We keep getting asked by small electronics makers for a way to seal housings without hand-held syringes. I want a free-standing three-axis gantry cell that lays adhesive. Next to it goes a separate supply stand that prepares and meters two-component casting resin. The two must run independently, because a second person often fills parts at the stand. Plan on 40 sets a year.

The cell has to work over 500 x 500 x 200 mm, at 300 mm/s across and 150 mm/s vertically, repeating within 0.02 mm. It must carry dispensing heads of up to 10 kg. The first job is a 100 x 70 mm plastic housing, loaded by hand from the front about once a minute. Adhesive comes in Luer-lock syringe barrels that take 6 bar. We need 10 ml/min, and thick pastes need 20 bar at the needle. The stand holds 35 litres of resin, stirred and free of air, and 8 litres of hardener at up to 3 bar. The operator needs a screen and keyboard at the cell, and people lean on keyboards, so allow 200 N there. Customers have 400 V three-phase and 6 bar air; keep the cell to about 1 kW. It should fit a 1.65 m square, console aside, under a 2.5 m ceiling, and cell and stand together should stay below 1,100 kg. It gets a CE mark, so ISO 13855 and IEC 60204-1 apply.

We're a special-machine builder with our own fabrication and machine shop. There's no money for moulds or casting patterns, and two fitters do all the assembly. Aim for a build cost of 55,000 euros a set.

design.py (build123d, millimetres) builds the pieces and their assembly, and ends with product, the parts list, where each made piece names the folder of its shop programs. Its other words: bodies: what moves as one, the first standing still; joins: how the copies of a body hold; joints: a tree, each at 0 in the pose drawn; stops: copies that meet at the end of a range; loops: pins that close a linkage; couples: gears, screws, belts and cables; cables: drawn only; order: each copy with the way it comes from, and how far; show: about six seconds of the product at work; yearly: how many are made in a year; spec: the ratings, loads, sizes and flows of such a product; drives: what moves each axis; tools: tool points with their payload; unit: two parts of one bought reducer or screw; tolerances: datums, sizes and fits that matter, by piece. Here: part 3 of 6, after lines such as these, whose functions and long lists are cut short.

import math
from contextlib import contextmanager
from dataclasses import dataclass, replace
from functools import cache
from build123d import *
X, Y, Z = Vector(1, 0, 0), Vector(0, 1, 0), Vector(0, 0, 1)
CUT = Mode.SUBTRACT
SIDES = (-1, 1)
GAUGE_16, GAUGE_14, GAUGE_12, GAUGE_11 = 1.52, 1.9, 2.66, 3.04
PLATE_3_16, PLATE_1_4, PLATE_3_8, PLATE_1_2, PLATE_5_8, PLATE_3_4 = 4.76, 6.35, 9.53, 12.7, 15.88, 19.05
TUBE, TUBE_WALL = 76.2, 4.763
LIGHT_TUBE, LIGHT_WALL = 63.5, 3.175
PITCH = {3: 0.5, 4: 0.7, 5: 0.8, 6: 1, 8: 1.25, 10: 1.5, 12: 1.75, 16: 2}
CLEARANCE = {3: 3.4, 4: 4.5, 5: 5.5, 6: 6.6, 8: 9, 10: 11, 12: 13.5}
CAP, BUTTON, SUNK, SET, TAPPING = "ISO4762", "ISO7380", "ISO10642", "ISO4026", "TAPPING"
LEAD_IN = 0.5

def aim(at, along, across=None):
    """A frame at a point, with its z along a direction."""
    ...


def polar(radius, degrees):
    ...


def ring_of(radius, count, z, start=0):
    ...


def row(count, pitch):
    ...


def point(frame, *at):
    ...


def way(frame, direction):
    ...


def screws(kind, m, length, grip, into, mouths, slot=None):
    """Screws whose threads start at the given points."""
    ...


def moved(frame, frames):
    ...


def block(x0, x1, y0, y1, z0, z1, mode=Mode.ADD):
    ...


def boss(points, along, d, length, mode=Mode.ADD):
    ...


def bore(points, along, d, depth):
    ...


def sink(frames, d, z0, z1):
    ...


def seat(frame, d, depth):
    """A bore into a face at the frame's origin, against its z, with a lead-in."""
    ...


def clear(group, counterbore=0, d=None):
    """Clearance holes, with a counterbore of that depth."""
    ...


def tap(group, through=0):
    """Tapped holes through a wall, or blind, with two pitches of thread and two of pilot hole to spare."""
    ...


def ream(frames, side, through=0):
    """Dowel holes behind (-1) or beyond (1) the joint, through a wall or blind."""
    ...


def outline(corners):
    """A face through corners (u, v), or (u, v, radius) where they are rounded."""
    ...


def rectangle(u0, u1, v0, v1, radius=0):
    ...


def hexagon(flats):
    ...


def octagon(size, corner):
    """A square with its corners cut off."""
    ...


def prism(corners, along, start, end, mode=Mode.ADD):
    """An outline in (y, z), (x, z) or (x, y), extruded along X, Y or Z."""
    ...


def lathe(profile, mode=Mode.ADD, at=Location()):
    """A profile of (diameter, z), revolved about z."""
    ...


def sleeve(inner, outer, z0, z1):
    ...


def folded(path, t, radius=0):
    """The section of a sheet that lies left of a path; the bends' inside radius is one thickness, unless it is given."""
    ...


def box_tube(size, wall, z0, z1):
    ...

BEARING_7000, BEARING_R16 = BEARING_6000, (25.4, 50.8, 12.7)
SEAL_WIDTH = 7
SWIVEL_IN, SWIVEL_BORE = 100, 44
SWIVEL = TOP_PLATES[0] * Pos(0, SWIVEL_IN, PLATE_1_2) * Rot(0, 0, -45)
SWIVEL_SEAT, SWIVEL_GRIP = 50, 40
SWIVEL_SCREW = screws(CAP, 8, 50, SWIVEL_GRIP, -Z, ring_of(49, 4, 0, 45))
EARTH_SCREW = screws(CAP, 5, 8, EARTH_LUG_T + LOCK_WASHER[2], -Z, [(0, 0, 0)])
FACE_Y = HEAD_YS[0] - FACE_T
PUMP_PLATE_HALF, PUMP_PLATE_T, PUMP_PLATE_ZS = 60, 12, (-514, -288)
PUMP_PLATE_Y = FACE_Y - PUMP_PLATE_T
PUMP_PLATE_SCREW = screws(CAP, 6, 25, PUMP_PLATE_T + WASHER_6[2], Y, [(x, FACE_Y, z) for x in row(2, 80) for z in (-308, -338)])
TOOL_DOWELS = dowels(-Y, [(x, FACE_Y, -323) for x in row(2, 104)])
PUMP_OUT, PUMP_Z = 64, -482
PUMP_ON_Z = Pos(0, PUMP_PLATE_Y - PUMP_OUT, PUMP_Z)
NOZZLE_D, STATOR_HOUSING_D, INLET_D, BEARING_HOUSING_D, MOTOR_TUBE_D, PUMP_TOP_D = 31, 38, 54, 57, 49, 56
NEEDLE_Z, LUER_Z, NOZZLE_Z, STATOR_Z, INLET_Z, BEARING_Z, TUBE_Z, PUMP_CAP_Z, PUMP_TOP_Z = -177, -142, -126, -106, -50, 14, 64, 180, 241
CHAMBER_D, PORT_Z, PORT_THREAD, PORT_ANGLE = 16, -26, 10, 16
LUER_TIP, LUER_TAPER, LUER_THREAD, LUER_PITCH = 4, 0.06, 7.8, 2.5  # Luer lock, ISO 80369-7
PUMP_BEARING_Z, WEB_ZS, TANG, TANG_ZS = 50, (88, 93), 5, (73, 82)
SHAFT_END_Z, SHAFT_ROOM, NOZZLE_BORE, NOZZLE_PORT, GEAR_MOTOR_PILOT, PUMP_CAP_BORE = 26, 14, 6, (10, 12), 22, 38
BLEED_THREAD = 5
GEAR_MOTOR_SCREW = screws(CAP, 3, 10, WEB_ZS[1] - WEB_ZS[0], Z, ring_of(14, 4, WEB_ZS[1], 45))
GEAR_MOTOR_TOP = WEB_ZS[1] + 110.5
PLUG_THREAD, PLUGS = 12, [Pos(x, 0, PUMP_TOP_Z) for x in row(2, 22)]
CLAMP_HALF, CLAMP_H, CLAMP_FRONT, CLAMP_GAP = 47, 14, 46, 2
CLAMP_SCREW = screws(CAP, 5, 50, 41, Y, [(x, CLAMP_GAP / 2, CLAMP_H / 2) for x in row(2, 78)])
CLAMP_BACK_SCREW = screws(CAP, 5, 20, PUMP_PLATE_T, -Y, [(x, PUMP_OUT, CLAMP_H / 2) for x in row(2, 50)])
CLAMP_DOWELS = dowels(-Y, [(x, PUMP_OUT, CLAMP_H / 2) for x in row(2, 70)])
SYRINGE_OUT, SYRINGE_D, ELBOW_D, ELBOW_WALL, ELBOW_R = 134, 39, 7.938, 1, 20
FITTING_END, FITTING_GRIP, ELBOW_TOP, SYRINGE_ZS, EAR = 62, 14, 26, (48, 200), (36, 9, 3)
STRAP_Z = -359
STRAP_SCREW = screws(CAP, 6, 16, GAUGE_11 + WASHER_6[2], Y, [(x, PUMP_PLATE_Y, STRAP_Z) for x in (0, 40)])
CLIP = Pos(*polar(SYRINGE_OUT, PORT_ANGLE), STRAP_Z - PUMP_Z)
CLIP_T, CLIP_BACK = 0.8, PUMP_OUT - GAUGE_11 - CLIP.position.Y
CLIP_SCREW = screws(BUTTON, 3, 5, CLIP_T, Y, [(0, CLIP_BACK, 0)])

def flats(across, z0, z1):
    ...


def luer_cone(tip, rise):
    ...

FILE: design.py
@cache
def make_gear_motor():
    z = WEB_ZS[1]
    with BuildPart() as motor:
        lathe([(8.1, z - 2.5), (GEAR_MOTOR_PILOT - 0.04, z - 2.5), (GEAR_MOTOR_PILOT - 0.04, z), (36, z), (36, z + 39.5), (35, z + 39.5),
               (35, z + 96.5), (32, z + 96.5), (32, GEAR_MOTOR_TOP), (0, GEAR_MOTOR_TOP), (0, z + 25), (8.1, z + 25)])
        tap(GEAR_MOTOR_SCREW, 7)
    return motor.part


@cache
def make_gear_motor_shaft():
    with BuildPart() as shaft:
        boss([(0, 0, TANG_ZS[0])], Z, 8, WEB_ZS[1] + 24.9 - TANG_ZS[0])
        flats(TANG, TANG_ZS[0], TANG_ZS[1] + 1)
    return shaft.part

@cache
def make_pump_socket():
    with BuildPart() as socket_:
        lathe([(0, -8), (PLUG_THREAD, -8), (PLUG_THREAD, 0), (16, 0), (16, 4), (PLUG_THREAD, 4), (PLUG_THREAD, 10), (16, 10), (16, 30), (0, 30)])
    return socket_.part


@cache
def make_pump_plug():
    with BuildPart() as plug:
        lathe([(0, 30), (16, 30), (16, 56, 2), (9, 58), (8, 66), (0, 66)])
    return plug.part


@cache
def make_encoder_plug():
    with BuildPart() as plug:
        prism(rectangle(-10, 10, -12, 12, 3), Z, 30, 56)
        lathe([(0, 56), (10, 56), (8, 66), (0, 66)])
    return plug.part


@cache
def make_bleed_valve():
    with BuildPart() as valve:
        lathe([(0, -5), (BLEED_THREAD, -5), (BLEED_THREAD, 0), (5, 5), (9, 5), (9, 9, 0.8), (0, 9)])
        prism(hexagon(8), Z, 0, 3)
    return valve.part


@cache
def make_purge_elbow():
    """The motor's space breathes through it, and shows there if the seal leaks."""
    branch = aim((0, 0, 12), (-0.4, -0.3, 1))
    with BuildPart() as elbow:
        lathe([(0, -4), (5, -4), (5, 0), (13, 0), (13, 14), (0, 14)])
        lathe([(0, 0), (15, 0), (17, 8), (17, 26), (11, 30), (0, 30)], at=branch)
        bore([(0, 0, -4)], Z, 2.5, 18)
        sink([branch], 6, 1, 30)
    return elbow.part


@cache
def make_needle():
    tip = LUER_Z - 2
    with BuildPart() as needle:
        lathe([(1.2, NEEDLE_Z), (2, NEEDLE_Z), (2.5, LUER_Z - 13), (7, LUER_Z - 8), (LUER_THREAD, LUER_Z - 1), (LUER_THREAD, tip + 7),
               luer_cone(tip, 7), luer_cone(tip, -1), (1.2, tip - 4)])
    return needle.part


def clamp_half(y0, y1):
    prism(rectangle(-CLAMP_HALF, CLAMP_HALF, y0, y1, 1), Z, 0, CLAMP_H)
    bore([(0, 0, 0)], Z, INLET_D, CLAMP_H)


@cache
def make_clamp_block():
    with BuildPart() as clamp:
        clamp_half(CLAMP_GAP / 2, PUMP_OUT)
        tap(CLAMP_SCREW)
        tap(CLAMP_BACK_SCREW)
        ream(CLAMP_DOWELS, 1)
    return clamp.part


@cache
def make_clamp_bar():
    with BuildPart() as clamp:
        clamp_half(-CLAMP_FRONT, -CLAMP_GAP / 2)
        clear(CLAMP_SCREW, CLAMP_FRONT + CLAMP_GAP / 2 - CLAMP_SCREW.grip)
    return clamp.part


@cache
def make_pump_plate():
    with BuildPart() as plate:
        prism(rectangle(-PUMP_PLATE_HALF, PUMP_PLATE_HALF, *PUMP_PLATE_ZS, 2), Y, PUMP_PLATE_Y, FACE_Y)
        clear(PUMP_PLATE_SCREW)
        clear(CLAMP_BACK_SCREW.on(PUMP_ON_Z))
        tap(STRAP_SCREW, PUMP_PLATE_T)
        ream(TOOL_DOWELS, 1)
        ream(moved(PUMP_ON_Z, CLAMP_DOWELS), -1)
        bore([(x, PUMP_PLATE_Y, -433) for x in row(2, 84)], Y, 9, PUMP_PLATE_T)
    return plate.part


@cache
def make_syringe_strap():
    with BuildPart() as strap:
        prism(rectangle(-12, 140, STRAP_Z - 12, STRAP_Z + 12, 3), Y, PUMP_PLATE_Y - GAUGE_11, PUMP_PLATE_Y)
        clear(STRAP_SCREW)
        tap(CLIP_SCREW.on(PUMP_ON_Z * CLIP), GAUGE_11)
    return strap.part


@cache
def make_syringe_clip():
    r = SYRINGE_D / 2 - 0.2  # closer than the barrel that it grips
    with BuildPart() as clip:
        with BuildSketch():
            for grow, mode in ((CLIP_T, Mode.ADD), (0, CUT)):
                Circle(r + grow, mode=mode)
                Rectangle(12 + 2 * grow, CLIP_BACK - CLIP_T + grow, align=(Align.CENTER, Align.MIN), mode=mode)
            with Locations((0, -8)):
                Rectangle(3 * r, r, align=(Align.CENTER, Align.MAX), mode=CUT)
        extrude(amount=6, both=True)
        clear(CLIP_SCREW)
    return clip.part


@cache
def make_inlet_fitting():
    r, at = INLET_D / 2, aim((0, 0, PORT_Z), X, Y)
    with BuildPart() as fitting:
        lathe([(0, r - 8), (PORT_THREAD, r - 8), (PORT_THREAD, r), (12, r), (12, FITTING_END), (0, FITTING_END)], at=at)
        for x0, x1 in ((r, r + 8), (r + 16, FITTING_END - 3)):
            prism([(y, z + PORT_Z) for y, z in hexagon(16)], X, x0, x1)
        sink([at], ELBOW_D - 2 * ELBOW_WALL, 0, FITTING_END)
        sink([at], ELBOW_D, FITTING_END - FITTING_GRIP, FITTING_END)
    return fitting.part


@cache
def make_feed_elbow():
    with BuildPart() as elbow:
        with BuildLine() as path:
            FilletPolyline((FITTING_END - FITTING_GRIP, 0, PORT_Z), (SYRINGE_OUT, 0, PORT_Z), (SYRINGE_OUT, 0, ELBOW_TOP), radius=ELBOW_R)
        with BuildSketch(Plane((FITTING_END - FITTING_GRIP, 0, PORT_Z), z_dir=X)):
            Circle(ELBOW_D / 2)
            Circle(ELBOW_D / 2 - ELBOW_WALL, mode=CUT)
        sweep(path=path.line)
    return elbow.part


@cache
def make_luer_adapter():
    z, tip = SYRINGE_ZS[0], SYRINGE_ZS[0] - 8
    with BuildPart() as adapter:
        lathe([(ELBOW_D, ELBOW_TOP - 10), (11, ELBOW_TOP - 10), (14, ELBOW_TOP - 6), (14, z - 16), (11, z - 16), (11, z - 13), (14, z - 13),
               (14, z - 7), (LUER_THREAD, z - 7), (LUER_THREAD, z - 1),
               luer_cone(tip, 7), luer_cone(tip, 0), (LUER_TIP, ELBOW_TOP), (ELBOW_D, ELBOW_TOP)])
    return adapter.part


@cache
def make_syringe():
    (z0, z1), (reach, half, t) = SYRINGE_ZS, EAR
    tip = z0 - 8
    with BuildPart() as barrel:
        prism(rectangle(-reach, reach, -half, half, 4), Z, z1 - t, z1)
        bore([(0, 0, z1)], -Z, SYRINGE_D - 3, t)
        lathe([(2.5, tip), luer_cone(tip, 0), luer_cone(tip, 8), (LUER_THREAD, z0), (LUER_THREAD, z0 - 6), (12, z0 - 6), (12, z0 + 4),
               (SYRINGE_D, z0 + 14), (SYRINGE_D, z1), (SYRINGE_D - 3, z1),
               (SYRINGE_D - 3, z0 + 15), (2.5, z0 + 4)])
    return barrel.part


@cache
def make_syringe_cap():
    """A quarter turn hooks its wings under the barrel's ears."""
    z, (reach, _, t) = SYRINGE_ZS[1], EAR
    wing = [(reach + 1.5, z), (reach + 1.5, z - t - 0.1), (reach - 11, z - t - 0.1), (reach - 11, z - t - 4), (42, z - t - 4, 1), (42, z + 10, 2), (12, z + 18)]
    with BuildPart() as cap:
        prism(wing + [(-x, *rest) for x, *rest in wing[::-1]], Y, -11, 11)
        lathe([(0, z - 12), (SYRINGE_D - 3, z - 12), (SYRINGE_D - 3, z), (SYRINGE_D + 3, z), (SYRINGE_D + 3, z + 12), (14, z + 22), (7, z + 34), (0, z + 34)])
        bore([(0, 0, z - 12)], Z, 3, 46)
    return cap.part


# ---------------------------------------------------------------- Console arm: z = 0 is the swivel's foot, x runs along the arm

ARM_ANGLE, CONSOLE_ANGLE, ARM_RANGE = -25, -41, (-80, 60)
ARM = SWIVEL * Rot(0, 0, ARM_ANGLE)
SWIVEL_D, JOURNAL_D, BUSH_D, THRUST_T = 124, 70, 76, 2
BUSH_TOP, GROOVE_ZS, GROOVE_D, JOURNAL_TOP, HUB_TOP = 116, (119, 129.4), 62, 135, 142
ARM_TOP, ARM_REACH, DROP_END = 236, 545, -472
BUSH_PLAY, BUSH_PRESS = 0.4, 0.1  # pressed in, the bush keeps 0.3 of play on the bare journal
GROOVE_Z, STOP_ANGLE = sum(GROOVE_ZS) / 2, -40
STOP_SCREW = screws(SET, 10, 30, 0, -X, [(GROOVE_D / 2 + 30.5, 0, GROOVE_Z)]).on(Rot(0, 0, STOP_ANGLE))  # its tip runs clear in the groove
FRICTION = Rot(0, 0, STOP_ANGLE + 180) * aim((GROOVE_D / 2, 0, GROOVE_Z), X)  # a screw presses a pad into the groove through a spring
FRICTION_PAD, FRICTION_SPRING, FRICTION_SQUEEZE = (8.4, 14), (8, 8), 1
FRICTION_SCREW = screws(SET, 10, 10, 0, -Z, [(0, 0, (SWIVEL_D - GROOVE_D) / 2)]).on(FRICTION)
STOP_PIN, PIN_LEAD = (8, 12), 15.9  # the screw meets a pin this many degrees before its axis
STOP_PINS = [Rot(0, 0, ARM_ANGLE + STOP_ANGLE + end + side * PIN_LEAD) * aim((JOURNAL_D / 2 - 0.4 - STOP_PIN[1], 0, GROOVE_Z), X)
             for side, end in zip(SIDES, ARM_RANGE)]
CONSOLE = ARM * Pos(ARM_REACH, 0, DROP_END - PLATE_3_8) * Rot(0, 0, CONSOLE_ANGLE - ARM_ANGLE)  # z = 0: under the end plate; -y: to the operator
MONITOR_HALF, MONITOR_YS, MONITOR_ZS, BEZEL_DEEP, SPEAKER_Z = 219, (-113, -55), (-223, 63), 16, -270
BACK_HALF, BACK_T, BACK_BEND, DESK_TILT, DESK_HALF, DESK_YS, DESK_RIM = 62, PLATE_1_4, 9, 20, 220, (-206, -12), 20
DESK = Pos(0, MONITOR_YS[1], -284) * Rot(DESK_TILT, 0, 0)  # z = 0: the tray's underside
HANGER_SCREW = screws(CAP, 6, 16, BACK_T, Z, ring_of(38, 4, 0, 45 + ARM_ANGLE - CONSOLE_ANGLE))  # inside the tube's corners
VESA_SCREW = screws(CAP, 4, 12, BACK_T, -Y, [(x, MONITOR_YS[1], sum(MONITOR_ZS) / 2 + z) for x in row(2, 100) for z in row(2, 100)])  # VESA 100
LEAD_HOLES, LEAD_HOLE_D = (-180, -245), 30  # heights of the holes for the monitor's and the keyboard's leads
KEYBOARD_HALF, KEYBOARD_YS, KEYBOARD_H, KEY_PITCH = 205, (-200, -72), 10, 19
KEYBOARD_SCREW = screws(BUTTON, 5, 14, BACK_T + GAUGE_14, Z, [(x, y, GAUGE_14) for x in row(2, 90) for y in (-165, -95)])
HANDLE_SCREW = screws(BUTTON, 5, 12, GAUGE_14, -Y, [(x, DESK_YS[0], -11) for x in row(2, 128)])
HOLDER_LEAN, HOLDER_SIZE, HOLDER_WALL, HOLDER_FLOOR = 36, (34, 93, 140), 3, 38
HOLDER = Pos(DESK_HALF, -56, -DESK_RIM) * Rot(-HOLDER_LEAN, 0, 0)
HOLDER_SCREW = screws(TAPPING, 4.2, 13, GAUGE_14, X, [(DESK_HALF, y, -11) for y in (-90, -45)])


@cache
def make_swivel_base():
    with BuildPart() as base:
        lathe([(SWIVEL_BORE, 0), (SWIVEL_D - 2, 0), (SWIVEL_D, 1), (SWIVEL_D, SWIVEL_SEAT - 1), (SWIVEL_D - 2, SWIVEL_SEAT), (JOURNAL_D, SWIVEL_SEAT),
               (JOURNAL_D, GROOVE_ZS[0]), (GROOVE_D, GROOVE_ZS[0]), (GROOVE_D, GROOVE_ZS[1]),
               (JOURNAL_D, GROOVE_ZS[1]), (JOURNAL_D, JOURNAL_TOP - 1), (JOURNAL_D - 2, JOURNAL_TOP), (SWIVEL_BORE, JOURNAL_TOP)])
        clear(SWIVEL_SCREW, SWIVEL_SEAT - SWIVEL_GRIP)
        sink(STOP_PINS, STOP_PIN[0], -4, STOP_PIN[1])
    return base.part


@cache
def make_swivel_bush():
    top, inside = SWIVEL_SEAT + THRUST_T, JOURNAL_D + BUSH_PLAY
    with BuildPart() as bush:
        lathe([(inside + 1.6, SWIVEL_SEAT), (SWIVEL_D - 6, SWIVEL_SEAT), (SWIVEL_D - 6, top), (BUSH_D + BUSH_PRESS, top), (BUSH_D + BUSH_PRESS, BUSH_TOP - 1),
               (BUSH_D - 1, BUSH_TOP), (inside, BUSH_TOP), (inside, SWIVEL_SEAT + 0.8)])
    return bush.part


@cache
def make_swivel_hub():
    low = SWIVEL_SEAT + THRUST_T
    with BuildPart() as hub:
        lathe([(BUSH_D + 2, low), (SWIVEL_D - 2, low), (SWIVEL_D, low + 1), (SWIVEL_D, HUB_TOP - 3), (SWIVEL_D - 6, HUB_TOP), (SWIVEL_BORE, HUB_TOP),
               (SWIVEL_BORE, JOURNAL_TOP + 1), (BUSH_D, JOURNAL_TOP + 1), (BUSH_D, low + 1)])
        sink(STOP_SCREW.seats, STOP_SCREW.m, 2, -STOP_SCREW.length)
        sink(FRICTION_SCREW.seats, FRICTION_SCREW.m, 0, -14)
        sink(FRICTION_SCREW.seats, FRICTION_SCREW.m - PITCH[FRICTION_SCREW.m], -14, -30)
    return hub.part


@cache
def make_friction_pad():
    d, length = FRICTION_PAD
    with BuildPart() as pad:
        lathe([(0, 0), (d - 1, 0), (d, 0.5), (d, length), (0, length)])
    return pad.part


@cache
def make_friction_spring():
    with BuildPart() as spring:
        boss([(0, 0, FRICTION_PAD[1] - FRICTION_SQUEEZE)], Z, *FRICTION_SPRING)
    return spring.part


def arm_tube(length, mitres):
    """A tube up z from 0, measured on its axis; mitres: the slope dz/dx of each end."""
    size = TUBE / 2 + 1
    with BuildPart() as tube:
        box_tube(TUBE, LIGHT_WALL, -size, length + size)
        prism([(-size, -size * mitres[0]), (size, size * mitres[0]), (size, length + size * mitres[1]), (-size, length - size * mitres[1])], Y, -size,
              size, Mode.INTERSECT)
    return tube.part


ARM_AXIS_Z = ARM_TOP - TUBE / 2
RISER, BOOM, DROP = (ARM_AXIS_Z - HUB_TOP, (0, -1)), (ARM_REACH, (1, -1)), (ARM_AXIS_Z - DROP_END, (0, 1))


@cache
def make_arm_riser():
    return arm_tube(*RISER)


@cache
def make_arm_boom():
    return arm_tube(*BOOM)


@cache
def make_drop_tube():
    return arm_tube(*DROP)


@cache
def make_drop_plate():
    with BuildPart() as plate:
        prism(rectangle(-56, 56, -50, 50, 6), Z, 0, PLATE_3_8)
        bore([(0, 0, 0)], Z, SWIVEL_BORE, PLATE_3_8)
        tap(HANGER_SCREW, PLATE_3_8)
    return plate.part


@cache
def make_console_back():
    y = MONITOR_YS[1]
    with BuildPart() as back:
        prism(folded([(45, 0), (y, 0), (y, DESK.position.Z), tuple(point(DESK, 0, -180, 0))[1:]], BACK_T, BACK_BEND), X, -BACK_HALF, BACK_HALF)
        bore([(0, 0, 0)], -Z, SWIVEL_BORE, BACK_T)
        bore([(0, y, z) for z in LEAD_HOLES], Y, LEAD_HOLE_D, BACK_T)
        clear(HANGER_SCREW)
        clear(VESA_SCREW)
        clear(KEYBOARD_SCREW.on(DESK))
    return back.part


@cache
def make_keyboard_tray():
    t, (front, rear), low = GAUGE_14, DESK_YS, -DESK_RIM
    with BuildPart() as tray:
        prism(folded([(DESK_HALF, low), (DESK_HALF, t), (-DESK_HALF, t), (-DESK_HALF, low)], t), Y, front + 2 * t, rear)
        prism(folded([(rear, t), (front, t), (front, low)], t), X, 2 * t - DESK_HALF, DESK_HALF - 2 * t)
        clear(KEYBOARD_SCREW)
        clear(HANDLE_SCREW)
        sink(HOLDER_SCREW.seats, CLEARANCE[4], 0, -t)
    return tray.part


@cache
def make_monitor():
    (front, rear), (low, high), half = MONITOR_YS, MONITOR_ZS, MONITOR_HALF
    back = front + BEZEL_DEEP
    with BuildPart() as monitor:
        prism(rectangle(-half, half, low, high, 4), Y, front, back)
        prism([(back, high - 30), (rear, high - 32), (rear, high - 75), (back, high - 170)], X, 30 - half, half - 30)
        prism([(back, high - 30), (rear, high - 32), (rear, low + 70), (back, low + 40)], X, 85 - half, half - 85)
        prism(rectangle(-half, half, SPEAKER_Z, low - 3, 4), Y, front, back)
        block(20 - half, half - 20, front + 4, back, low - 3, low)
        block(15 - half, half - 15, front, front + 4, low + 20, high - 15, CUT)
        block(10 - half, half - 10, front + 4, front + 5.4, low + 15, high - 10, CUT)  # the panel floats behind the bezel
        boss([(x, front, low + 9) for x in range(125, 206, 16)], -Y, 5, 1)
        tap(VESA_SCREW, 10)
    return monitor.part


@cache
def make_screen():
    with BuildPart() as screen:
        block(12 - MONITOR_HALF, MONITOR_HALF - 12, MONITOR_YS[0] + 4, MONITOR_YS[0] + 5, MONITOR_ZS[0] + 17, MONITOR_ZS[1] - 12)
    return screen.part


@cache
def make_keyboard():
    top = GAUGE_14 + KEYBOARD_H
    with BuildPart() as case:
        prism(rectangle(-KEYBOARD_HALF, KEYBOARD_HALF, *KEYBOARD_YS, 5), Z, GAUGE_14, top)
        boss([(160, -150, top)], Z, 34, 1.5)
        lathe([(0, 0), (22, 0), (22, 8, 7.5), (0, 8)], at=Pos(160, -150, top))  # track ball
        for x in (128, 162):
            block(x, x + 30, -192, -176, top, top + 2)
        tap(KEYBOARD_SCREW, 8)
    return case.part


@cache
def make_keys():
    z, x, y = GAUGE_14 + KEYBOARD_H, 165 - KEYBOARD_HALF, sum(KEYBOARD_YS) / 2
    columns, rows = 16, 6
    with BuildPart() as keys:
        with Locations((x, y, z + 2.25)):
            Box(columns * KEY_PITCH - 6, rows * KEY_PITCH - 6, 4.5)
        with Locations(*[(x + dx, y, z + 2.5) for dx in row(columns - 1, KEY_PITCH)]):
            Box(6, rows * KEY_PITCH, 4, mode=CUT)
        with Locations(*[(x, y + dy, z + 2.5) for dy in row(rows - 1, KEY_PITCH)]):
            Box(columns * KEY_PITCH, 6, 4, mode=CUT)
    return keys.part


@cache
def make_tray_handle():
    (x0, y, z), (x1, _, _) = [at.position for at in HANDLE_SCREW.mouths]
    with BuildPart() as handle:
        with BuildLine() as path:
            FilletPolyline((x0, y, z), (x0, y - 45, z), (x1, y - 45, z), (x1, y, z), radius=30)
        with BuildSketch(Plane((x0, y, z), z_dir=Y)):
            Circle(6.5)
        sweep(path=path.line)
        tap(HANDLE_SCREW, 12)
    return handle.part


@cache
def make_pendant_holder():
    (w, l, h), t = HOLDER_SIZE, HOLDER_WALL
    rise = l / 2 * math.tan(math.radians(HOLDER_LEAN))
    with BuildPart() as holder:
        prism([(-l / 2, -rise, 3), (l / 2, rise, 3), (l / 2, h, 3), (22 - l / 2, h - 30, 8), (-l / 2, h - 72, 8)], X, 0, w)
        prism(rectangle(t, w - t, t - l / 2, l / 2 - t, 2), Z, HOLDER_FLOOR, h, CUT)
        sink(HOLDER_SCREW.within(HOLDER).mouths, 3.4, 0, -14)
    return holder.part


@cache
def make_pendant():
    (w, l, h), t = HOLDER_SIZE, HOLDER_WALL
    with BuildPart() as pendant:
        prism(rectangle(t + 1 - l / 2, l / 2 - t - 1, HOLDER_FLOOR, h + 6, 8), X, t + 1, w - t - 7)
        for y in row(4, 19):
            block(w - t - 7, w - t - 3, y - 7, y + 7, h - 22, h - 4)
    return pendant.part


# ---------------------------------------------------------------- Supply stand: x = 0 is its middle, y = 0 its front

SUPPLY_STAND = Pos(-1220, -1310, 0)
PROFILE, SLOT_W, SLOT_LIP, SLOT_DEEP, CORE_D, KEY_HOLE = 40, 8.2, 4.5, 12.2, 6.8, 7  # slot 8
UPRIGHT_X, BAY, END_THREAD = 330, 370, 20
FRONT_Y = PROFILE / 2
MID_Y = FRONT_Y + BAY + PROFILE
BACK_Y = MID_Y + BAY + PROFILE
SILL_H, SILL_LENGTH, END_CAP_T = 2 * PROFILE, 1200, 3
FRONT_TOP_Z, MID_TOP_Z, BACK_TOP_Z = 1079, 1450, 1713
SHELF_LEVEL, UPPER_LEVEL, LOW_MID_LEVEL, LOW_BACK_LEVEL = 1059, 1298, 365, 530
CROSS_LENGTH = 2 * UPRIGHT_X - PROFILE
PUMP_BEAM_Y, SILL_SLOT_Z = 940, 60
WIDE = tuple(row(2, PROFILE))  # the cores of a 40 x 80 profile, along its y

SILLS = [aim((side * UPRIGHT_X, END_CAP_T, SILL_H / 2), Y, -X) for side in SIDES]
FRONT_UPRIGHTS, MID_UPRIGHTS, BACK_UPRIGHTS = [[Pos(side * UPRIGHT_X, y, SILL_H) for side in SIDES] for y in (FRONT_Y, MID_Y, BACK_Y + PROFILE / 2)]
CROSS_LEVELS = ((MID_Y, LOW_MID_LEVEL), (BACK_Y, LOW_BACK_LEVEL), (FRONT_Y, SHELF_LEVEL), (MID_Y, SHELF_LEVEL), (MID_Y, UPPER_LEVEL), (BACK_Y, UPPER_LEVEL))
CROSS_RAILS = [aim((-CROSS_LENGTH / 2, y, z), X, Y) for y, z in CROSS_LEVELS]
SIDE_RAILS = [aim((side * UPRIGHT_X, y + PROFILE / 2, z), Y, X) for y, z in ((FRONT_Y, SHELF_LEVEL), (MID_Y, UPPER_LEVEL)) for side in SIDES]
PUMP_BEAM = aim((-CROSS_LENGTH / 2, PUMP_BEAM_Y, SILL_SLOT_Z), X, -Z)


def end_screws(length=0, cores=(0,)):
    """Button heads that slide in the slot of the next profile and draw this one's end against it."""
    group = screws(BUTTON, 8, 20, SLOT_LIP, Z, [(0, y, 0) for y in cores])
    return group + screws(BUTTON, 8, 20, SLOT_LIP, -Z, [(0, y, length) for y in cores]) if length else group


def slot_screws(grip, into, slot, mouths, kind=BUTTON):
    """M6 screws into slot nuts."""
    return screws(kind, 6, max(n for n in (12, 14, 16, 18, 20, 25, 30) if n < grip + SLOT_DEEP - 0.5), grip, into, mouths, slot)


def profile_section(cores=(0,)):
    half, tall = PROFILE / 2, PROFILE / 2 + cores[-1]
    right = [(SLOT_W / 2, 0), (SLOT_W / 2, SLOT_LIP), (10, SLOT_LIP), (10, 6.5), (4.3, SLOT_DEEP)]
    slot = outline([(u, -v) for u, v in right + [(-u, v) for u, v in right[::-1]]])
    with BuildSketch() as section:
        RectangleRounded(PROFILE, 2 * tall, 4)
        with Locations(Pos(0, tall), Pos(0, -tall) * Rot(0, 0, 180), *[Pos(side * half, y) * Rot(0, 0, -90 * side) for side in SIDES for y in cores]):
            add(slot, mode=CUT)
        with Locations(*[(0, y) for y in cores]):
            Circle(CORE_D / 2, mode=CUT)
        if len(cores) > 1:
            Polygon((16, -6), (16, 6), (12, 6), (5, 13), (-5, 13), (-12, 6), (-16, 6), (-16, -6), (-12, -6), (-5, -13), (5, -13), (12, -6),
                    align=None, mode=CUT)
    return section.sketch


def slotted_profile(length, cores, tapped, key_holes=()):
    with BuildPart() as profile:
        extrude(profile_section(cores), amount=length)
        if tapped:
            sink(tapped.mouths, tapped.m, 0, -END_THREAD)
        for at, along, depth in key_holes:
            bore([at], along, KEY_HOLE, depth)
    return profile.part


def across_x(levels, y=0):
    return [((-PROFILE / 2, y, z - SILL_H), X, PROFILE) for z in levels]


def across_y(levels, y=-PROFILE / 2, depth=PROFILE):
    return [((0, y, z - SILL_H), Y, depth) for z in levels]


SILL_KEYS = [((0, -PROFILE, y - END_CAP_T), Y, SILL_H) for y in (FRONT_Y, MID_Y, BACK_Y, BACK_Y + PROFILE)]
SILL_KEYS += [((-PROFILE / 2, SILL_SLOT_Z - SILL_H / 2, PUMP_BEAM_Y + dy - END_CAP_T), X, PROFILE) for dy in WIDE]
PROFILES = {  # length, cores, screws in its ends, holes for the key
    "sill": (SILL_LENGTH, WIDE, None, SILL_KEYS),
    "front upright": (FRONT_TOP_Z - SILL_H, (0,), end_screws(), across_x([SHELF_LEVEL]) + across_y([SHELF_LEVEL])),
    "mid upright": (MID_TOP_Z - SILL_H, (0,), end_screws(), across_x([LOW_MID_LEVEL, SHELF_LEVEL, UPPER_LEVEL]) + across_y([SHELF_LEVEL, UPPER_LEVEL])),
    "back upright": (BACK_TOP_Z - SILL_H, WIDE, end_screws(0, WIDE), across_x([LOW_BACK_LEVEL, UPPER_LEVEL], WIDE[0])
    + across_y([UPPER_LEVEL], -PROFILE, 2 * PROFILE)),
    "cross rail": (CROSS_LENGTH, (0,), end_screws(CROSS_LENGTH), ()),
    "side rail": (BAY, (0,), end_screws(BAY), ()),
    "pump beam": (CROSS_LENGTH, WIDE, end_screws(CROSS_LENGTH, WIDE), ()),
}


@cache
def make_sill():
    return slotted_profile(*PROFILES["sill"])


@cache
def make_front_upright():
    return slotted_profile(*PROFILES["front upright"])


@cache
def make_mid_upright():
    return slotted_profile(*PROFILES["mid upright"])


@cache
def make_back_upright():
    return slotted_profile(*PROFILES["back upright"])


@cache
def make_cross_rail():
    return slotted_profile(*PROFILES["cross rail"])


@cache
def make_side_rail():
    return slotted_profile(*PROFILES["side rail"])


@cache
def make_pump_beam():
    return slotted_profile(*PROFILES["pump beam"])


@cache
def make_end_cap(cores):
    tall = PROFILE / 2 + cores[-1]
    with BuildPart() as cap:
        prism(rectangle(-PROFILE / 2, PROFILE / 2, -tall, tall, 4), Z, 0, END_CAP_T)
        boss([(0, y, 0) for y in cores], -Z, CORE_D - 1, 8)
        boss([(0, cores[0], 0)], -Z, CORE_D + 0.08, 7)  # one peg grips, by ribs that crush 0.4; drawn plain
    return cap.part


@cache
def make_slot_nut():
    """z = 0 is the profile's face; the slot runs along x."""
    right = [(3.9, 1.2 - SLOT_LIP), (3.9, -SLOT_LIP), (6.75, -SLOT_LIP), (6.75, -8.5), (4, -10.9)]
    with BuildPart() as nut:
        prism(right + [(-y, z) for y, z in right[::-1]], X, -11, 11)
        bore([(0, 0, 0)], -Z, 6, SLOT_DEEP)
    return nut.part


TRAY_LENGTH, TRAY_ZS = 404, (5, 78)
DRIP_TRAYS = [Pos(0, END_CAP_T + (k + 0.5) * (TRAY_LENGTH + 2), 0) for k in range(2)]
TRAY_SCREWS = [slot_screws(GAUGE_16, X * side, Y, [(side * CROSS_LENGTH / 2, y, SILL_SLOT_Z) for y in row(2, 200)], CAP) for side in SIDES]


@cache
def make_drip_tray():
    t, x, y, (low, high) = GAUGE_16, CROSS_LENGTH / 2, TRAY_LENGTH / 2, TRAY_ZS
    with BuildPart() as tray:  # its four corner seams are welded shut after bending
        prism(folded([(-x, high), (-x, low), (x, low), (x, high)], t), Y, 2 * t - y, y - 2 * t)
        prism(folded([(-y, high), (-y, low), (y, low), (y, high)], t), X, 2 * t - x, x - 2 * t)
        clear(TRAY_SCREWS[0] + TRAY_SCREWS[1])
    return tray.part


SHELF_TOP, UPPER_TOP = SHELF_LEVEL + PROFILE / 2, UPPER_LEVEL + PROFILE / 2
SHELF_PLATE = Pos(140, (FRONT_Y + MID_Y) / 2, SHELF_TOP)
SHELF_SCREW = slot_screws(GAUGE_11, -Z, X, [(x, y, 0) for x in row(2, 290) for y in row(2, MID_Y - FRONT_Y)])
CONTROLLER, CONTROLLER_SIZE = SHELF_PLATE * Pos(25, -70, GAUGE_11), (320, 215, 135)


@cache
def make_shelf_plate():
    half = (MID_Y - FRONT_Y + PROFILE) / 2
    with BuildPart() as plate:
        prism(rectangle(-168, 168, -half, half, 3), Z, 0, GAUGE_11)
        clear(SHELF_SCREW)
    return plate.part


def controller_face():
    _, l, h = CONTROLLER_SIZE
    return aim((0, 10 - l / 2, (h + 15) / 2), (0, 15 - h, 20), X)


@cache
def make_controller():
    w, l, h = CONTROLLER_SIZE
    with BuildPart() as case:
        prism([(-l / 2, 15, 4), (l / 2, 15, 4), (l / 2, h, 4), (20 - l / 2, h, 4)], X, -w / 2, w / 2)
        for side in SIDES:  # side cheeks
            prism([(-l / 2 - 5, 13, 4), (l / 2 + 2, 13, 4), (l / 2 + 2, h + 2, 4), (16 - l / 2, h + 2, 4)], X, side * (w / 2 - 9), side * (w / 2 + 1))
        boss([(x, y, 0) for x in row(2, w - 80) for y in row(2, l - 60)], Z, 24, 15)
    return case.part


@cache
def make_controller_bezel():
    with BuildPart() as bezel:
        extrude(controller_face() * outline(rectangle(-148, 148, -54, 54, 4)), amount=2)
        extrude(controller_face() * outline(rectangle(-140, 95, -50, 50, 4)), amount=2, mode=CUT)
        boss([point(controller_face(), 122, y, 2) for y in (-36, 36)], way(controller_face(), Z), 12, 2)
    return bezel.part


@cache
def make_controller_screen():
    with BuildPart() as screen:
        extrude(controller_face() * outline(rectangle(-115, 70, -40, 40)), amount=1)
    return screen.part


# Tanks: z = 0 is the flange's underside


@dataclass(frozen=True)
class Tank:
    d: float
    deep: float
    flange: float
    circle: float
    bolts: int


BIG, SMALL = Tank(270, 822, 390, 350, 12), Tank(160, 470, 280, 240, 8)
SPACER_H, SPACER_TUBE = 44.5, (25.4, 4.763)
STIRRER_ROOM, O_RING_RECESS, O_RING_ROOM, BLADE_GAP = 44, 1.6, 62.4, 20
LANTERN_O_RING = (57, 2)  # the vacuum draws it against its groove's inner wall
SHELL_T, TANK_PLATE, GASKET_T, GASKET_GAP, BEARER, FEED_BAR = GAUGE_12, PLATE_1_2, 2, 1.7, (38.1, 19.05), (38.1, 9.525)
LID_UNDER = TANK_PLATE + GASKET_GAP
LID_TOP = LID_UNDER + TANK_PLATE
BIG_TANK, SMALL_TANK = Pos(0, MID_Y + 230, UPPER_TOP + BEARER[1] + SPACER_H), Pos(-160, FRONT_Y + 180, SHELF_TOP + BEARER[1] + SPACER_H)
CONE_H, DISH_H, DISH_R, DISH_T, OUTLET_D, OUTLET_H, OUTLET_THREAD = 160, 36, 25, 4, 31.75, 25, 16
BIG_OUTLET, SMALL_OUTLET = Pos(0, 0, -BIG.deep - CONE_H), Pos(0, 0, -SMALL.deep - DISH_H)
VALVE_AT, RELIEF_AT, PROBE_AT, FUNNEL_AT, SMALL_RELIEF_AT = (-30, -92), (95, 40), (88, -58), (-50, -30), (45, 35)
SOCKET_D, SOCKET_OUT, SOCKET_LENGTH = 18, 4, 13
LEVEL_SWITCHES = [Rot(0, 0, turn) * aim((SMALL.d / 2 + SOCKET_OUT, 0, z - SMALL.deep), X) for turn, z in ((-110, 18), (135, 397))]  # low, and 8 litres
LOW_SWITCH, PROBE_LENGTH = Rot(0, 0, 120) * aim((BIG.d / 2 + SOCKET_OUT, 0, 30 - BIG.deep), X), 120  # the big tank's low and high level
LANTERN_D, LANTERN_FOOT_H, LANTERN_TOP, STIRRER_D, STIRRER_ZS = 96, 20, 245, BEARING_R16[0], (-810, 300)
LANTERN_HUB, LANTERN_HEAD_T, GEARMOTOR_PILOT, GEARMOTOR_HUB = (66, 26), 12, 50, 40
STIRRER_JOURNAL = STIRRER_D - 0.04  # ground for seal, bearing and gearmotor, from the lid upward
STIRRER_BEARING_Z = O_RING_RECESS + SEAL_WIDTH  # a ball bearing carries the shaft just above its seal
LANTERN = Pos(0, 0, LID_TOP)
LANTERN_SCREW = screws(CAP, 5, 25, LANTERN_FOOT_H, -Z, ring_of(41, 4, 0, 45))  # in blind holes, which keep the lid tight
GEARMOTOR = LANTERN * Pos(0, 0, LANTERN_TOP)
GEARMOTOR_SCREW = screws(CAP, 6, 25, LANTERN_HEAD_T, Z, ring_of(41, 4, 0))
STIRRER_SCREW = screws(SET, 6, GEARMOTOR_HUB, 0, -Y, [(0, GEARMOTOR_HUB / 2, -30)])  # a cross pin through hub and shaft
FERRULE_D, FERRULE_TOP, FERRULE_GAP, FERRULE_GASKET = 50.5, 52, 1, 1.2  # clamp joint DIN 32676, flange 50.5
FERRULE_SCREW = screws(CAP, 6, 16, 9, Y, [(x, 0.5, FERRULE_TOP + FERRULE_GAP / 2) for x in row(2, 78)])
UNION_THREAD, UNION_FACE, UNION_NOSE, UNION_END = 22, 17, 14, 34  # M22 x 1.5; its nut turns, and the pump on it stands still


def bolt_points(tank, long):
    """The lid's bolts; the four long ones also hold the tank down on its spacers."""
    points = ring_of(tank.circle / 2, tank.bolts, 0, 180 / tank.bolts)
    reach = max(x for x, _, _ in points)
    return [at for at in points if (abs(at[0]) > reach - 1) == long]


def lid_bolts(tank):
    return screws(CAP, 12, 40, LID_TOP, -Z, bolt_points(tank, False))


def tank_bolts(tank):
    return screws(CAP, 12, 5 * round((LID_TOP + SPACER_H + BEARER[1]) / 5), LID_TOP + SPACER_H, -Z, [(x, y, -SPACER_H) for x, y, _ in bolt_points(tank, True)])


def bearers(tank, frame, y):
    return [Pos(frame.position.X + side * bolt_points(tank, True)[0][0], y, frame.position.Z - SPACER_H - BEARER[1]) for side in SIDES]


BIG_BEARERS, SMALL_BEARERS = bearers(BIG, BIG_TANK, (MID_Y + BACK_Y) / 2), bearers(SMALL, SMALL_TANK, (FRONT_Y + MID_Y) / 2)
BEARER_SCREW = slot_screws(BEARER[1], -Z, X, [(0, y, 0) for y in row(2, BAY + PROFILE)])
BEARER_EARTH = aim((0, 160, BEARER[1]), Z, X)


def bearer(tank, frame, at):
    half = BAY / 2 + PROFILE
    with BuildPart() as bar:
        block(-BEARER[0] / 2, BEARER[0] / 2, -half, half, 0, BEARER[1])
        clear(BEARER_SCREW)
        tap(tank_bolts(tank).on(frame).within(at), BEARER[1])
        if tank == BIG:
            tap(EARTH_SCREW.on(BEARER_EARTH))
    return bar.part


@cache
def make_big_bearer():
    return bearer(BIG, BIG_TANK, BIG_BEARERS[0])


@cache
def make_small_bearer():
    return bearer(SMALL, SMALL_TANK, SMALL_BEARERS[0])


@cache
def make_tank_spacer():
    with BuildPart() as spacer:
        sleeve(SPACER_TUBE[0] - 2 * SPACER_TUBE[1], SPACER_TUBE[0], 0, SPACER_H)
    return spacer.part


def flange_disc(tank, inside, z0, z1):
    boss([(0, 0, z0)], Z, tank.flange, z1 - z0)
    bore(ring_of(tank.circle / 2, tank.bolts, z0, 180 / tank.bolts), Z, CLEARANCE[12], z1 - z0)
    if inside:
        bore([(0, 0, z0)], Z, inside, z1 - z0)


def tank_flange(tank):
    with BuildPart() as flange:
        flange_disc(tank, tank.d + 0.4, 0, TANK_PLATE)
    return flange.part


@cache
def make_big_flange():
    return tank_flange(BIG)


@cache
def make_small_flange():
    return tank_flange(SMALL)


def tank_gasket(tank):
    with BuildPart() as gasket:
        flange_disc(tank, tank.d + 2, TANK_PLATE, TANK_PLATE + GASKET_T)
    return gasket.part


@cache
def make_big_gasket():
    return tank_gasket(BIG)


@cache
def make_small_gasket():
    return tank_gasket(SMALL)


def level_switches(tank):
    return LEVEL_SWITCHES if tank == SMALL else [LOW_SWITCH]


def tank_shell(tank):
    with BuildPart() as shell:
        sleeve(tank.d - 2 * SHELL_T, tank.d, -tank.deep, TANK_PLATE - 4)
        sink(level_switches(tank), SOCKET_D, 0, -SOCKET_LENGTH)
    return shell.part


@cache
def make_weld_socket():
    with BuildPart() as socket_:  # M12 x 1
        sleeve(12, SOCKET_D - 0.1, -SOCKET_LENGTH, 0)
    return socket_.part


@cache
def make_big_shell():
    return tank_shell(BIG)


@cache
def make_small_shell():
    return tank_shell(SMALL)


CONE_R, CONE_FLAT, CONE_RIM = 8, OUTLET_D + 10, 8

CONE_SLOPE = math.atan2(CONE_H - CONE_RIM - SHELL_T, (BIG.d - CONE_FLAT) / 2 - SHELL_T)


@cache
def make_tank_cone():
    t, knee = SHELL_T, CONE_H - CONE_RIM
    inside = [(OUTLET_THREAD, t), (CONE_FLAT, t, CONE_R), (BIG.d - 2 * t, knee, CONE_R), (BIG.d - 2 * t, CONE_H)]
    outside = [(BIG.d, CONE_H), (BIG.d, knee - t * math.tan(math.pi / 4 - CONE_SLOPE / 2), CONE_R + t),
               (CONE_FLAT + 2 * t * math.tan(CONE_SLOPE / 2), 0, CONE_R + t), (OUTLET_THREAD, 0)]
    with BuildPart() as cone:
        lathe(inside + outside)
    return cone.part


@cache
def make_tank_dish():
    """Its flat bears 3 bar, so it is thicker than the shell; its rim thins to the shell's wall."""
    inside = SMALL.d - 2 * DISH_T
    with BuildPart() as dish:
        lathe([(OUTLET_THREAD, 0), (SMALL.d, 0, DISH_R), (SMALL.d, DISH_H), (SMALL.d - 2 * SHELL_T, DISH_H), (inside, DISH_H - 6),
               (inside, DISH_T, DISH_R - DISH_T), (OUTLET_THREAD, DISH_T)])
    return dish.part


@cache
def make_tank_outlet():
    with BuildPart() as outlet:  # M16 x 1.5
        lathe([(OUTLET_THREAD, -OUTLET_H), (OUTLET_D - 4, -OUTLET_H), (OUTLET_D - 2, 1 - OUTLET_H), (OUTLET_D - 2, 0), (OUTLET_THREAD, 0)])
    return outlet.part


@cache
def make_big_lid():
    with BuildPart() as lid:
        flange_disc(BIG, STIRRER_D + 6, LID_UNDER, LID_TOP)
        tap(LANTERN_SCREW.on(LANTERN))
        bore([(*VALVE_AT, LID_TOP)], -Z, OUTLET_THREAD, TANK_PLATE)  # M16 x 1.5
        bore([(*RELIEF_AT, LID_TOP), (*PROBE_AT, LID_TOP)], -Z, 12, TANK_PLATE)  # M12 x 1
    return lid.part


@cache
def make_small_lid():
    with BuildPart() as lid:
        flange_disc(SMALL, 0, LID_UNDER, LID_TOP)
        bore([(*FUNNEL_AT, LID_TOP)], -Z, OUTLET_THREAD, TANK_PLATE)  # M16 x 1.5
        bore([(*SMALL_RELIEF_AT, LID_TOP)], -Z, 12, TANK_PLATE)  # M12 x 1
    return lid.part


@cache
def make_lantern_foot():
    (hub, top), roof = LANTERN_HUB, STIRRER_BEARING_Z + BEARING_R16[2]
    with BuildPart() as foot:
        lathe([(STIRRER_ROOM, 0), (LANTERN_D, 0), (LANTERN_D, LANTERN_FOOT_H), (hub, LANTERN_FOOT_H), (hub, top), (STIRRER_ROOM, top)])
        lathe(rectangle(LANTERN_O_RING[0], O_RING_ROOM, 0, O_RING_RECESS), CUT)  # O-ring groove, and one seat for bearing and lip seal
        seat(aim((0, 0, 0), -Z), BEARING_R16[1], roof)
        clear(LANTERN_SCREW)
    return foot.part


LANTERN_TUBE = (57.15, 3.175)


@cache
def make_lantern_tube():
    d, wall = LANTERN_TUBE
    with BuildPart() as tube:
        sleeve(d - 2 * wall, d, LANTERN_HUB[1], LANTERN_TOP - LANTERN_HEAD_T)
        bore([(0, d / 2, z) for z in (60, LANTERN_TOP - 30)], -Y, 18, d / 2)
    return tube.part


@cache
def make_lantern_head():
    with BuildPart() as head:
        boss([(0, 0, 0)], -Z, LANTERN_D + 4, LANTERN_HEAD_T)
        seat(Location(), GEARMOTOR_PILOT, LANTERN_HEAD_T)
        clear(GEARMOTOR_SCREW)
    return head.part


@cache
def make_gearmotor():
    with BuildPart() as motor:
        lathe([(0, -3), (GEARMOTOR_PILOT - 0.03, -3), (GEARMOTOR_PILOT - 0.03, 0), (LANTERN_D, 0), (LANTERN_D, 40), (104, 44), (104, 108), (120, 112), (120, 135),
               (104, 135), (104, 262), (128, 262), (128, 322, 16), (0, 322)])
        prism(rectangle(-10, 78, -42, 42, 14), Z, 48, 104)
        with Locations((0, 0, 198)), PolarLocations(56, 24):
            Box(12, 3.5, 128)
        prism(rectangle(-55, 55, 125, 235, 10), Y, -108, -50)
        prism(rectangle(-49, 49, 131, 229, 8), Y, -113, -108)
        boss([(x, -113, 180 + z) for x in row(2, 82) for z in row(2, 82)], -Y, 8, 2)
        for degrees in (45, 135, 225, 315):  # the fan cowl's screws
            boss([(*polar(62, degrees), 272)], Vector(*polar(1, degrees)), 8, 4)
        boss([(-55, -85, 168)], -X, 22, 22)
        bore([(0, 0, -3)], Z, GEARMOTOR_HUB + 0.2, 63)
        tap(GEARMOTOR_SCREW, 16)
    return motor.part


@cache
def make_gearmotor_shaft():
    with BuildPart() as shaft:
        lathe([(STIRRER_D, -42), (GEARMOTOR_HUB, -42), (GEARMOTOR_HUB, 59.9), (0, 59.9), (0, 30), (STIRRER_D, 30)])
        sink(STIRRER_SCREW.seats, STIRRER_SCREW.m, 2, -STIRRER_SCREW.length - 2)
    return shaft.part


@cache
def make_stirrer_shaft():
    with BuildPart() as shaft:
        boss([(0, 0, 0)], -Z, STIRRER_D, -STIRRER_ZS[0])
        boss([(0, 0, 0)], Z, STIRRER_JOURNAL, STIRRER_ZS[1])
        sink(STIRRER_SCREW.on(GEARMOTOR).seats, STIRRER_SCREW.m + 0.1, 0, -STIRRER_SCREW.length)
    return shaft.part


@cache
def make_stirrer_blade():
    r, tip, low = STIRRER_D / 2, round(BIG.d / 2 - SHELL_T - BLADE_GAP), STIRRER_ZS[0]
    with BuildPart() as blade:
        prism([(r, low), (tip, low, 10), (tip, low + 420, 5), (tip - 30, low + 420, 5), (tip - 30, low + 45, 15), (r, low + 45)], Y, -PLATE_1_4 / 2,
              PLATE_1_4 / 2)
    return blade.part


def pipe_stub(thread, length=11):
    """Fittings on tanks, manifold and pump seal in their threads, with pipe sealant."""
    return [(0, -length), (thread, -length), (thread, 0)]


def ferrule_flange(z, up):
    """From the neck out to the face at z; its back slopes 20 degrees."""
    return [(24, z - up * 7.6), (FERRULE_D, z - up * 2.8), (FERRULE_D, z)]


@cache
def make_clamp_ferrule():
    with BuildPart() as ferrule:
        lathe(pipe_stub(OUTLET_THREAD) + [(24, 0), *ferrule_flange(FERRULE_TOP, 1), (0, FERRULE_TOP)])
        prism(hexagon(27), Z, 0, 10)
        bore([(0, 0, FERRULE_TOP)], -Z, 10, FERRULE_TOP + 11)
    return ferrule.part


@cache
def make_ferrule_gasket():
    with BuildPart() as gasket:
        sleeve(10, FERRULE_D, FERRULE_TOP, FERRULE_TOP + FERRULE_GASKET)
    return gasket.part


@cache
def make_ferrule_clamp(side):
    """One half; its groove wedges the two flanges together."""
    z, groove = FERRULE_TOP + FERRULE_GAP / 2, ferrule_flange(FERRULE_TOP, 1)[:2] + ferrule_flange(FERRULE_TOP + FERRULE_GAP, -1)[1::-1]
    with BuildPart() as half:
        boss([(0, 0, z - 8)], Z, 62, 16)
        block(-60, 46, -8.5, 8.5, z - 6, z + 6)
        block(-60, 46, side * 0.5, side * 40, z - 8, z + 8, Mode.INTERSECT)
        bore([(0, 0, z - 8)], Z, 42, 16)
        lathe(groove, CUT)
        bore([(0, 0, groove[1][1])], Z, FERRULE_D + 2, groove[2][1] - groove[1][1])
        if side < 0:
            clear(FERRULE_SCREW)
        else:
            tap(FERRULE_SCREW, 8)
    return half.part


@cache
def make_tank_valve():
    face = FERRULE_TOP + FERRULE_GAP
    with BuildPart() as valve:
        lathe([(0, face), *ferrule_flange(face, -1)[::-1], (24, 105), (40, 108), (40, 180), (24, 183), (34, 225), (62, 225), (62, 234), (0, 234)])
        boss([(0, 0, 145)], -X, 36, 45)
        boss([(0, 0, 145)], -X, 22, 95)
        bore([(0, 0, face)], Z, 10, 150 - face)
        bore([(0, 0, 145)], -X, 10, 95)
        prism([(-6, 140), (6, 150), (-40, 190), (-52, 182)], Y, -26, -18)
    return valve.part


@cache
def make_valve_grip():
    with BuildPart() as grip:
        prism([(-52, 182), (-40, 190), (-36, 290, 7), (-56, 290, 7)], Y, -27, -17)
    return grip.part


@cache
def make_relief_valve():
    with BuildPart() as valve:
        lathe(pipe_stub(12) + [(14, 0), (14, 25), (20, 25), (20, 65, 3), (0, 65)])
        prism(hexagon(17), Z, 0, 8)
    return valve.part


@cache
def make_level_switch(rod=0):
    with BuildPart() as switch:
        lathe(pipe_stub(12, 14) + [(18, 0), (18, 14), (15, 14), (15, 36), (9, 42), (0, 42)])
        if rod:
            boss([(0, 0, 0)], -Z, 8, rod)
    return switch.part


@cache
def make_funnel():
    with BuildPart() as funnel:
        lathe([(10, -11), (OUTLET_THREAD, -11), (OUTLET_THREAD, 0), (26, 0), (26, 55), (78, 55), (78, 71), (42, 71), (104, 175), (104, 201),
               (128, 201), (128, 219), (0, 219), (0, 213), (100, 213), (100, 175), (38, 71), (10, 55)])
        for z, reach in ((57, 75), (204, 105)):  # the clamps' wing screws
            block(30, reach, 8, 20, z, z + 12)
    return funnel.part


@cache
def make_hose_union():
    with BuildPart() as union:
        lathe(pipe_stub(OUTLET_THREAD) + [(20, 0), (20, 45), (17, 45), (17, 95), (0, 95)])
        prism(hexagon(27), Z, 12, 40)
        bore([(0, 0, -11)], Z, 10, 106)
    return union.part


@cache
def make_union_nipple():
    with BuildPart() as nipple:
        lathe(pipe_stub(OUTLET_THREAD) + [(UNION_THREAD, 0), (UNION_THREAD, UNION_FACE), (0, UNION_FACE)])
        prism(hexagon(24), Z, 0, 7)
        bore([(0, 0, UNION_FACE)], -Z, 10, UNION_FACE + 11)
        bore([(0, 0, UNION_FACE)], -Z, UNION_NOSE + 0.1, 5)
    return nipple.part


@cache
def make_union_nut():
    with BuildPart() as nut:
        prism(hexagon(27), Z, 9, UNION_FACE + 10)
        bore([(0, 0, 0)], Z, UNION_THREAD, UNION_FACE + 4)
        bore([(0, 0, 0)], Z, 16.2, UNION_END)
    return nut.part


def union_tail():
    """A pump's end in the union: a nose that seals in the nipple, a collar for the nut, and a neck. The nose's O-ring is left out"""
    return [(0, UNION_FACE - 4), (UNION_NOSE, UNION_FACE - 4), (UNION_NOSE, UNION_FACE), (20, UNION_FACE), (20, UNION_FACE + 4), (16, UNION_FACE + 4),
            (16, UNION_END)]


# The feed pump hangs under the cone: the origin is the outlet's mouth
FEED_PUMP = BIG_TANK * BIG_OUTLET * Pos(0, 0, -OUTLET_H)
FEED_SLOPE, FEED_DROP, FEED_LUG_X = 25, 140, -130
FEED_UNION = Rot(180, 0, 0)
FEED_AXIS = aim((0, 0, -FEED_DROP), (math.cos(math.radians(FEED_SLOPE)), 0, -math.sin(math.radians(FEED_SLOPE))), Y)
FEED_ARM = Pos(FEED_LUG_X, MID_Y, LOW_MID_LEVEL + PROFILE / 2)
FEED_SCREW = screws(CAP, 6, 20, FEED_BAR[1], -Z, [(0, FEED_PUMP.position.Y - MID_Y, 0)])
FEED_ARM_SCREW = slot_screws(FEED_BAR[1], -Z, X, [(0, 0, 0)])


@cache
def make_feed_pump():
    lug = FEED_SCREW.on(FEED_ARM).within(FEED_PUMP)
    with BuildPart() as pump:
        lathe([(0, -190), (50, -190), (50, 40), (42, 44), (42, 180), (50, 180), (50, 205), (28, 212), (24, 270), (0, 270)], at=FEED_AXIS)
        lathe(union_tail() + [(22, UNION_END), (22, FEED_DROP), (0, FEED_DROP)], at=FEED_UNION)
        block(FEED_LUG_X - 14, FEED_LUG_X + 14, -12, 12, -80, lug.mouths[0].position.Z)
        sink([FEED_UNION], 10, 0, 60)
        tap(lug, 14)
    return pump.part


@cache
def make_feed_motor():
    with BuildPart() as motor:
        lathe([(0, -250), (62, -250), (62, -190), (0, -190)], at=FEED_AXIS)
        for z0, z1, corners in ((-280, -250, octagon(72, 8)), (-352, -280, octagon(66, 12)), (-400, -352, rectangle(-35, 35, -35, 35, 6))):  # flange, stator, encoder
            extrude(FEED_AXIS * Pos(0, 0, z0) * outline(corners), amount=z1 - z0)
        boss([point(FEED_AXIS, -35, y, -375) for y in row(2, 34)], -Y, 22, 22)
    return motor.part


@cache
def make_feed_arm():
    with BuildPart() as bar:
        block(-FEED_BAR[0] / 2, FEED_BAR[0] / 2, -PROFILE / 2, FEED_SCREW.mouths[0].position.Y + 15, 0, FEED_BAR[1])
        clear(FEED_SCREW + FEED_ARM_SCREW)
    return bar.part


VACUUM_PUMP = Pos(-40, PUMP_BEAM_Y, SILL_SLOT_Z + PROFILE / 2)
VACUUM_SCREW = slot_screws(4, -Z, X, [(x, WIDE[0], 0) for x in row(2, 320)])


@cache
def make_vacuum_pump():
    with BuildPart() as pump:
        block(-172, 172, -36, 36, 0, 4)
        for x in (-100, 90):
            prism([(-36, 4), (36, 4), (25, 40), (-25, 40)], X, x - 12, x + 12)
        lathe([(0, -140), (110, -140), (124, -128), (124, 20), (132, 20), (132, 135, 10), (0, 135)], at=aim((0, 0, 95), X))
        with Locations(aim((60, 0, 95), X)), PolarLocations(68, 20):
            Box(8, 4, 60)
        prism(rectangle(25, 135, -52, 52, 10), Z, 130, 195)
        prism(rectangle(18, 142, -58, 58, 10), Z, 195, 228)
        for y in row(7, 14):
            block(26, 134, y - 3, y + 3, 220, 228, CUT)
        boss([(50, -52, 210), (70, -52, 172)], -Y, 24, 30)
        block(-110, -20, -40, 40, 150, 185)
        clear(VACUUM_SCREW)
    return pump.part


CABINET, CABINET_SIZE = Pos(0, BACK_Y + 1.5 * PROFILE, 800), (600, 380, 920)
CABINET_HOLES = {-1: [x - 212 for x in row(6, 16)], 1: [207 - x for x in row(8, 16)]}
TERMINAL_Y, TERMINAL_Z, MAINS_X = 50, 440, -250
CABINET_SCREW = slot_screws(3, -Y, Z, [(side * UPRIGHT_X, 0, z) for side in SIDES for z in (50, 860)])


@cache
def make_stand_cabinet():
    w, l, h = CABINET_SIZE
    with BuildPart() as cabinet:
        prism(rectangle(-w / 2, w / 2, 0, l - 22, 3), Z, 0, h)
        prism(rectangle(6 - w / 2, w / 2 - 6, l - 22, l - 18), Z, 6, h - 6)
        prism(rectangle(-w / 2, w / 2, l - 18, l, 3), Z, 0, h)
        block(8 - w / 2, w / 2 - 8, 2, l - 2, 8, h - 8, CUT)
        block(-w / 2, w / 2, TERMINAL_Y, TERMINAL_Y + 20, TERMINAL_Z - 20, TERMINAL_Z + 20)
        for xs in CABINET_HOLES.values():  # entry frames that seal and grip each cable
            prism(rectangle(min(xs) - 15, max(xs) + 15, TERMINAL_Z - 16, TERMINAL_Z + 16, 4), Y, -15, 0)
            bore([(x, -15, TERMINAL_Z) for x in xs], Y, 9, 17)
        boss([(MAINS_X, TERMINAL_Y + 10, 0)], -Z, 24, 24)  # gland
        bore([(MAINS_X, TERMINAL_Y + 10, -24)], Z, 11, 32)
        for at in CABINET_SCREW.mouths:
            x, _, z = at.position
            block(0.88 * x, 1.05 * x, 0, 3, z - 15, z + 15)
        clear(CABINET_SCREW)
    return cabinet.part


# Twin metering head on the right side: x = 0 is the uprights' outer face
HEAD_BAR, HEAD_BAR_SIZE = Pos(UPRIGHT_X + PROFILE / 2, MID_Y, 930), (6.35, 38.1)
HEAD_BAR_SCREW = slot_screws(HEAD_BAR_SIZE[0], -X, Z, [(0, y, 0) for y in (0, BACK_Y + PROFILE - MID_Y)])
MANIFOLD, MANIFOLD_SIZE = HEAD_BAR * Pos(HEAD_BAR_SIZE[0], 88, 0), (60, 104, 70)
METERING_OUT, METERING_GAP = 40, 66
MANIFOLD_SCREW = screws(CAP, 6, 16, HEAD_BAR_SIZE[0], X, [(0, y, 0) for y in row(2, 40)])
METERING_PUMPS = [Pos(METERING_OUT, y, MANIFOLD_SIZE[2] / 2) for y in row(2, METERING_GAP)]
MIXER = aim((METERING_OUT, 0, -MANIFOLD_SIZE[2] / 2), -Z, X)
PASSAGE_D, PASSAGE_YS, NOSE_O_RING, NOSE_RECESS = 4.5, row(2, 10), (5, 1.5), (8.2, 1.15)
NOSE_FLANGE, NOSE_RELIEF, NOSE_D, NOSE_END = (40, 5), 19.5, 17, 31  # for a bell mixer with a 17 mm mouth
NOSE_THREAD, NOSE_PITCH, NOSE_THREAD_ZS = 22.2, 1.814, (11, 23)  # 7/8-14 UNF
NOSE_SCREW = screws(CAP, 4, 12, NOSE_FLANGE[1], -Z, ring_of(15.5, 4, 0, 45))
PRESSURE_SENSORS = [aim((METERING_OUT, side * MANIFOLD_SIZE[1] / 2, -5), Y * side) for side in SIDES]


@cache
def make_head_bar():
    t, h = HEAD_BAR_SIZE
    with BuildPart() as bar:
        block(0, t, -PROFILE / 2, BACK_Y + 1.5 * PROFILE - MID_Y, -h / 2, h / 2)
        clear(HEAD_BAR_SCREW)
        clear(MANIFOLD_SCREW.on(MANIFOLD).within(HEAD_BAR))
    return bar.part


@cache
def make_manifold():
    """Each component has its own passage, from its pump past its sensor to the nose."""
    w, l, h = MANIFOLD_SIZE
    with BuildPart() as manifold:
        prism([(-l / 2, h / 2), (-l / 2, -18), (-22, -h / 2), (22, -h / 2), (l / 2, -18), (l / 2, h / 2)], X, 0, w)
        for ports, thread, pitch in ((METERING_PUMPS, OUTLET_THREAD, 1.5), (PRESSURE_SENSORS, 12, 1)):
            sink(ports, thread, 0, -14)
            sink(ports, thread - pitch, -14, -17)
        sink(METERING_PUMPS, 5.5, 0, -h / 2 - 5)
        sink(PRESSURE_SENSORS, 5.5, 0, 2.5 - l / 2)
        bore([(METERING_OUT, y, -h / 2) for y in PASSAGE_YS], Z, PASSAGE_D, h / 2 - 5)
        tap(MANIFOLD_SCREW)
        tap(NOSE_SCREW.on(MIXER))
    return manifold.part


@cache
def make_mixer_nose():
    """It keeps the components apart as far as its end, which lies inside the throw-away mixer."""
    (flange, t), (start, end) = NOSE_FLANGE, NOSE_THREAD_ZS
    with BuildPart() as nose:
        lathe([(0, 0), (flange, 0), (flange, t), (NOSE_RELIEF, t), (NOSE_RELIEF, start), (NOSE_THREAD, start), (NOSE_THREAD, end - 1), (NOSE_THREAD - 2, end),
               (NOSE_D, end), (NOSE_D, NOSE_END - LEAD_IN), (NOSE_D - 2 * LEAD_IN, NOSE_END), (0, NOSE_END)])
        bore([(0, y, 0) for y in PASSAGE_YS], Z, PASSAGE_D, NOSE_END)
        bore([(0, y, 0) for y in PASSAGE_YS], Z, *NOSE_RECESS)
        clear(NOSE_SCREW)
    return nose.part
